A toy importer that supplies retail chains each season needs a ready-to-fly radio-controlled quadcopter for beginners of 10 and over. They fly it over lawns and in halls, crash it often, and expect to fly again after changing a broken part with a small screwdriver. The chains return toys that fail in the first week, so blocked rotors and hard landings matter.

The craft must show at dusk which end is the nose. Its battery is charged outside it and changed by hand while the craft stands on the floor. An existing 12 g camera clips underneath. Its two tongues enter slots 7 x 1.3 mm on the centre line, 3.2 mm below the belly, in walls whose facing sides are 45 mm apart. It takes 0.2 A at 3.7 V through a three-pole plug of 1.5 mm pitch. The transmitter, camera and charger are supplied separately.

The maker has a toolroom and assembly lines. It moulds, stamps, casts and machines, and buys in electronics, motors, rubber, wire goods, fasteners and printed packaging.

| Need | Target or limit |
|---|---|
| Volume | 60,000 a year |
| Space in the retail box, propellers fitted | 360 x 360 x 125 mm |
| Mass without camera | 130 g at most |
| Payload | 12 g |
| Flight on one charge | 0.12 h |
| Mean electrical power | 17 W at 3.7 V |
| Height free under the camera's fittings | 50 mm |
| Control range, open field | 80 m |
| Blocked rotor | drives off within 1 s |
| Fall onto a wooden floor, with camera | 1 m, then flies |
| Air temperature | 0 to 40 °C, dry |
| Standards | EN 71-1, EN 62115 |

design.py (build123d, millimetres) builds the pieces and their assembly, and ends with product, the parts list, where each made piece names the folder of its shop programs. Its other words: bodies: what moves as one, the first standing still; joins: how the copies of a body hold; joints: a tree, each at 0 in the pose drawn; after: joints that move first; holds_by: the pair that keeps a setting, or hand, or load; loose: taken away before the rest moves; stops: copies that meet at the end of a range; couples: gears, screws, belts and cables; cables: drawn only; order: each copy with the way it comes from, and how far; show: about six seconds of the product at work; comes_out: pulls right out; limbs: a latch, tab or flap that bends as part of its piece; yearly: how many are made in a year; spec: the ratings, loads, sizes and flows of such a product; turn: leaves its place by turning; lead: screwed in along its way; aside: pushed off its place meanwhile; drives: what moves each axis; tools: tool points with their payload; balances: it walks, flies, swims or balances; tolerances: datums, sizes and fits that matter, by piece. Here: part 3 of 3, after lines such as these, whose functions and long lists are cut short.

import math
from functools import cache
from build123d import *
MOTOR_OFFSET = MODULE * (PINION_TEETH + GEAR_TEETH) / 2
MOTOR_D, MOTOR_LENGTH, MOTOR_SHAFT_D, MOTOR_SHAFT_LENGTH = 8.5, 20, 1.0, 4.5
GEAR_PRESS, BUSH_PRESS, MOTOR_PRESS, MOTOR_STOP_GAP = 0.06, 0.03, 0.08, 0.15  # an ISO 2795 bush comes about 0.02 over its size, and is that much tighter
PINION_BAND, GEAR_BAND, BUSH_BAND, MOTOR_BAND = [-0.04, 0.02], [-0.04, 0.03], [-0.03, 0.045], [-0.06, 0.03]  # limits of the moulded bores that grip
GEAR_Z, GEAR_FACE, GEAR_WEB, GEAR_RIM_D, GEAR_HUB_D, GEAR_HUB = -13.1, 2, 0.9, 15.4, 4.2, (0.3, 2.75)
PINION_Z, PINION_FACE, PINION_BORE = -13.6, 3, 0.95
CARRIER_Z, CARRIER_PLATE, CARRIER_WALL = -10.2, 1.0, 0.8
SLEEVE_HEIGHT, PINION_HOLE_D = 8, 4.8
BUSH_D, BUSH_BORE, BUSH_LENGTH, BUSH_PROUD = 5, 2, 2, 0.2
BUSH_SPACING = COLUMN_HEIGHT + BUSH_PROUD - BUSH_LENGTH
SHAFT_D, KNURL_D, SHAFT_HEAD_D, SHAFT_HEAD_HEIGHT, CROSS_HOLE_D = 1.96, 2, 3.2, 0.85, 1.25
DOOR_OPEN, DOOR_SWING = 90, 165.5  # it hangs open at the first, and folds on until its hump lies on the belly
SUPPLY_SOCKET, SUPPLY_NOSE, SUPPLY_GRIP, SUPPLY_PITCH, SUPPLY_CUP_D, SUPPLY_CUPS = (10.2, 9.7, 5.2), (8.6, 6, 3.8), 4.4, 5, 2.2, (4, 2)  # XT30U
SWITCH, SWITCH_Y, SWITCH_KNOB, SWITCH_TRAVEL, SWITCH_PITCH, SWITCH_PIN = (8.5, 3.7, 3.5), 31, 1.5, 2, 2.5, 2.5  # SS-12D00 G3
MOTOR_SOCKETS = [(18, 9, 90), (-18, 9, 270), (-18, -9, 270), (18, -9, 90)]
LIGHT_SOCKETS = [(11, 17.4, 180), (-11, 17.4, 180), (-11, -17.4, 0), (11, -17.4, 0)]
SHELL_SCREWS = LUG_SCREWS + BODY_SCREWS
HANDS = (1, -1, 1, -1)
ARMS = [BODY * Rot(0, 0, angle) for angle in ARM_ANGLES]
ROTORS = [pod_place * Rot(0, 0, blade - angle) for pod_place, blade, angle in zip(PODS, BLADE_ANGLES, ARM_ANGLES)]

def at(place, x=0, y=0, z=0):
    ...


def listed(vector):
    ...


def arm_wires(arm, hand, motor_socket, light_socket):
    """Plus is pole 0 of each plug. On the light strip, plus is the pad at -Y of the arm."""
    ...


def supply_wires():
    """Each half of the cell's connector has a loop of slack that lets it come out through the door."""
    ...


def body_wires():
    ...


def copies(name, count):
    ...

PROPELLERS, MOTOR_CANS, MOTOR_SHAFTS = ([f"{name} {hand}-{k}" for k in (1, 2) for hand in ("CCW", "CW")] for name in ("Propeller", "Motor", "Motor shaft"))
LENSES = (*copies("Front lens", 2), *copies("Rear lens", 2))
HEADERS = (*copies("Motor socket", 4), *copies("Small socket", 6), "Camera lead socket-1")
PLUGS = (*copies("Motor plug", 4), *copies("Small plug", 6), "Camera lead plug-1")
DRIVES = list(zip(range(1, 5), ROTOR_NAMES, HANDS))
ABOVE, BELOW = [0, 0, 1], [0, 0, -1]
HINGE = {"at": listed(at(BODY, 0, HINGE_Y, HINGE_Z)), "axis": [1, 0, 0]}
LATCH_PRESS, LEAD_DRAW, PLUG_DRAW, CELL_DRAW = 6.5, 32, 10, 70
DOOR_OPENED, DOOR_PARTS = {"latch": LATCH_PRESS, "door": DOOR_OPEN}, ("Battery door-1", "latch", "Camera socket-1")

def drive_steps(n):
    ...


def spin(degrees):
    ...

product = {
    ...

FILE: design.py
    # VBAT, 3.7 V, 4.6 to 6.0 A in bare hover, 10.4 A peak: cell (16 A) - 22 AWG silicone pair - XT30 plug and socket (15 A) - the board's own 22 AWG pair, through the tray's cleat - pads P1 and P2 - two planes.
    # VSW, 3.7 V, 0.25 A: VBAT - resettable fuse F1 (0.5 A, 0.35 A when warm) - J11 - 30 AWG pair - power switch. Off, it takes the controller's supply away; resistors then hold every gate down, which cuts motors and lights.
    # +3V0, 3.0 V, 40 mA: regulator U1 from VSW, for controller U2, gyro and accelerometer U3 and radio U4, all on the flight board; the aerial is soldered to J13.
    # Motors, 2.5 A peak each: VBAT and MOSFETs Q1 to Q4 (over 10 A) with 2 A flyback diodes D1 to D4 - sockets J2 to J5 (3 A) - a 26 AWG pair along each arm.
    #   Blocked, a motor would draw 7 A. U2 reads a 12 milliohm shunt under each MOSFET (R13 to R16), shortens the pulses at 2.5 A, and stops all four after 0.5 s at that limit.
    #   U2 also reads VBAT over a divider, and lands the craft once it stays under 3.1 V for 2 s.
    #   J2 to J5 have one pin-out: plus (the red or white lead) on pin 1, the MOSFET on pin 2. No socket reverses a motor; its own hand sets its rotor's direction.
    # Lights, 0.12 A in all: VBAT - resettable fuse F2 (0.2 A) and MOSFET Q5 - J6 to J9 - a 30 AWG pair to each light strip; J10 - a pair to the nose LED.
    # Camera, 0.2 A: VSW behind F1, ground and a trigger from U2 - J12 - three 30 AWG wires to the socket in the door. There are no brakes or encoders.
    "cables": [*(lead for parts in zip(ARMS, HANDS, MOTOR_SOCKETS, LIGHT_SOCKETS) for lead in arm_wires(*parts)), *supply_wires(), *body_wires()],
    "order": [
        {"put": ["Lower shell-1"]},
        {"put": copies("Foot", 4), "from": BELOW, "travel": 6},
        {"put": list(LENSES), "from": ABOVE, "travel": 20},
        {"put": copies("Light strip", 4), "from": ABOVE, "travel": 12},
        {"group": "nose light", "steps": [{"put": ["Nose lens-1"]}, {"put": ["Nose LED-1"], "from": [0, -1, 0], "travel": 10}]},
        {"put": ["@nose light"], "path": [[0, -5, 1], [0, 0, 30]]},
        {"put": ["Power switch-1", "Switch slider-1"], "from": ABOVE, "travel": 30},
        {"group": "door", "steps": [{"put": ["Battery door-1"]}, {"put": ["Camera socket-1"], "from": ABOVE, "travel": 25}]},
        {"put": ["@door"], "turn": {**HINGE, "angle": 75}, "from": ABOVE, "travel": 75},
        {"group": "tray", "steps": [{"put": ["Battery tray-1"]}, {"put": ["Cell pad-1"], "from": BELOW, "travel": 15}]},
        {"put": ["@tray"], "from": ABOVE, "travel": 30},
        {"put": copies("Tray screw", 4), "from": ABOVE, "travel": 20},
        *[step for n, *_ in DRIVES for step in drive_steps(n)],
        {"put": copies("Carrier screw", 8), "from": ABOVE, "travel": 20},
        {"group": "board", "steps": [{"put": ["Flight board-1"]}, {"put": [*HEADERS, "Aerial-1"], "from": ABOVE, "travel": 8},
                                     {"put": copies("Board damper", 4), "from": ABOVE, "travel": 6}]},
        {"put": ["@board", "Supply socket-1"], "from": ABOVE, "travel": 30},  # the socket's lead is soldered to the board with its other parts
        {"put": copies("Board screw", 4), "from": ABOVE, "travel": 15},
        {"put": list(PLUGS), "from": ABOVE, "travel": 12},
        {"put": ["Upper shell-1"], "from": ABOVE, "travel": 35},
        {"put": copies("Shell screw", len(SHELL_SCREWS)), "from": BELOW, "travel": 30},
        {"put": copies("Hoop", 4), "from": ABOVE, "travel": 15},
        {"put": copies("Hoop screw", 8), "from": ABOVE, "travel": 20},
        {"put": list(PROPELLERS), "from": ABOVE, "travel": 15},
        *[{"put": [f"Propeller screw-{n}"], "from": listed(at(ROTORS[n - 1], 0, -1) - at(ROTORS[n - 1])), "travel": 10} for n, *_ in DRIVES],
        {"put": copies("Skid", 2), "from": BELOW, "travel": 12},
        {"put": copies("Skid screw", 4), "from": BELOW, "travel": 10},
        {"put": ["Cell-1"], "from": [0, -1, 0], "travel": 90, "aside": {name: [0, -10, -30] for name in (*DOOR_PARTS, "Supply socket-1")}},
        {"put": ["Supply plug-1"], "path": [[SUPPLY_NOSE[1] + 0.5, 0, 0], [0, -20, -20]], "aside": {name: [0, 0, -60] for name in DOOR_PARTS}},
    ],
    "show": [
        {"move": {"latch": LATCH_PRESS}, "seconds": 0.2}, {"move": {"door": DOOR_OPEN}, "seconds": 0.5}, {"move": {"lead": LEAD_DRAW}, "seconds": 0.4},
        {"move": {"lead": 0}, "seconds": 0.4}, {"move": {"door": 0}, "seconds": 0.5}, {"move": {"latch": 0}, "seconds": 0.1},
        {"move": {"power": SWITCH_TRAVEL}, "seconds": 0.3}, {"light": True, "seconds": 0.4},
        {"move": spin(410), "seconds": 1.1}, {"move": spin(2450), "seconds": 2.7, "steady": True},
    ],
    "tolerances": {
        "Pinion": {"features": [{"at": [0, 0, PINION_FACE / 2], "d": PINION_BORE, "size": PINION_BAND}]},
        "Main gear": {"features": [{"at": [0, 0, sum(GEAR_HUB) / 2], "d": KNURL_D - GEAR_PRESS, "size": GEAR_BAND}]},
        "Motor carrier": {"features": [*[{"at": [0, 0, z + BUSH_LENGTH / 2], "d": BUSH_D - BUSH_PRESS, "size": BUSH_BAND} for z in (0, BUSH_SPACING)],
                                       {"at": [-MOTOR_OFFSET, 0, CARRIER_PLATE + SLEEVE_HEIGHT / 2], "d": MOTOR_D - MOTOR_PRESS, "size": MOTOR_BAND}]},
    },
    "spec": {
        "size": [None, None, 113],
        "grams": 130,
        "volts": 3.7, "watts": 17, "run_hours": 0.12,
    },
}
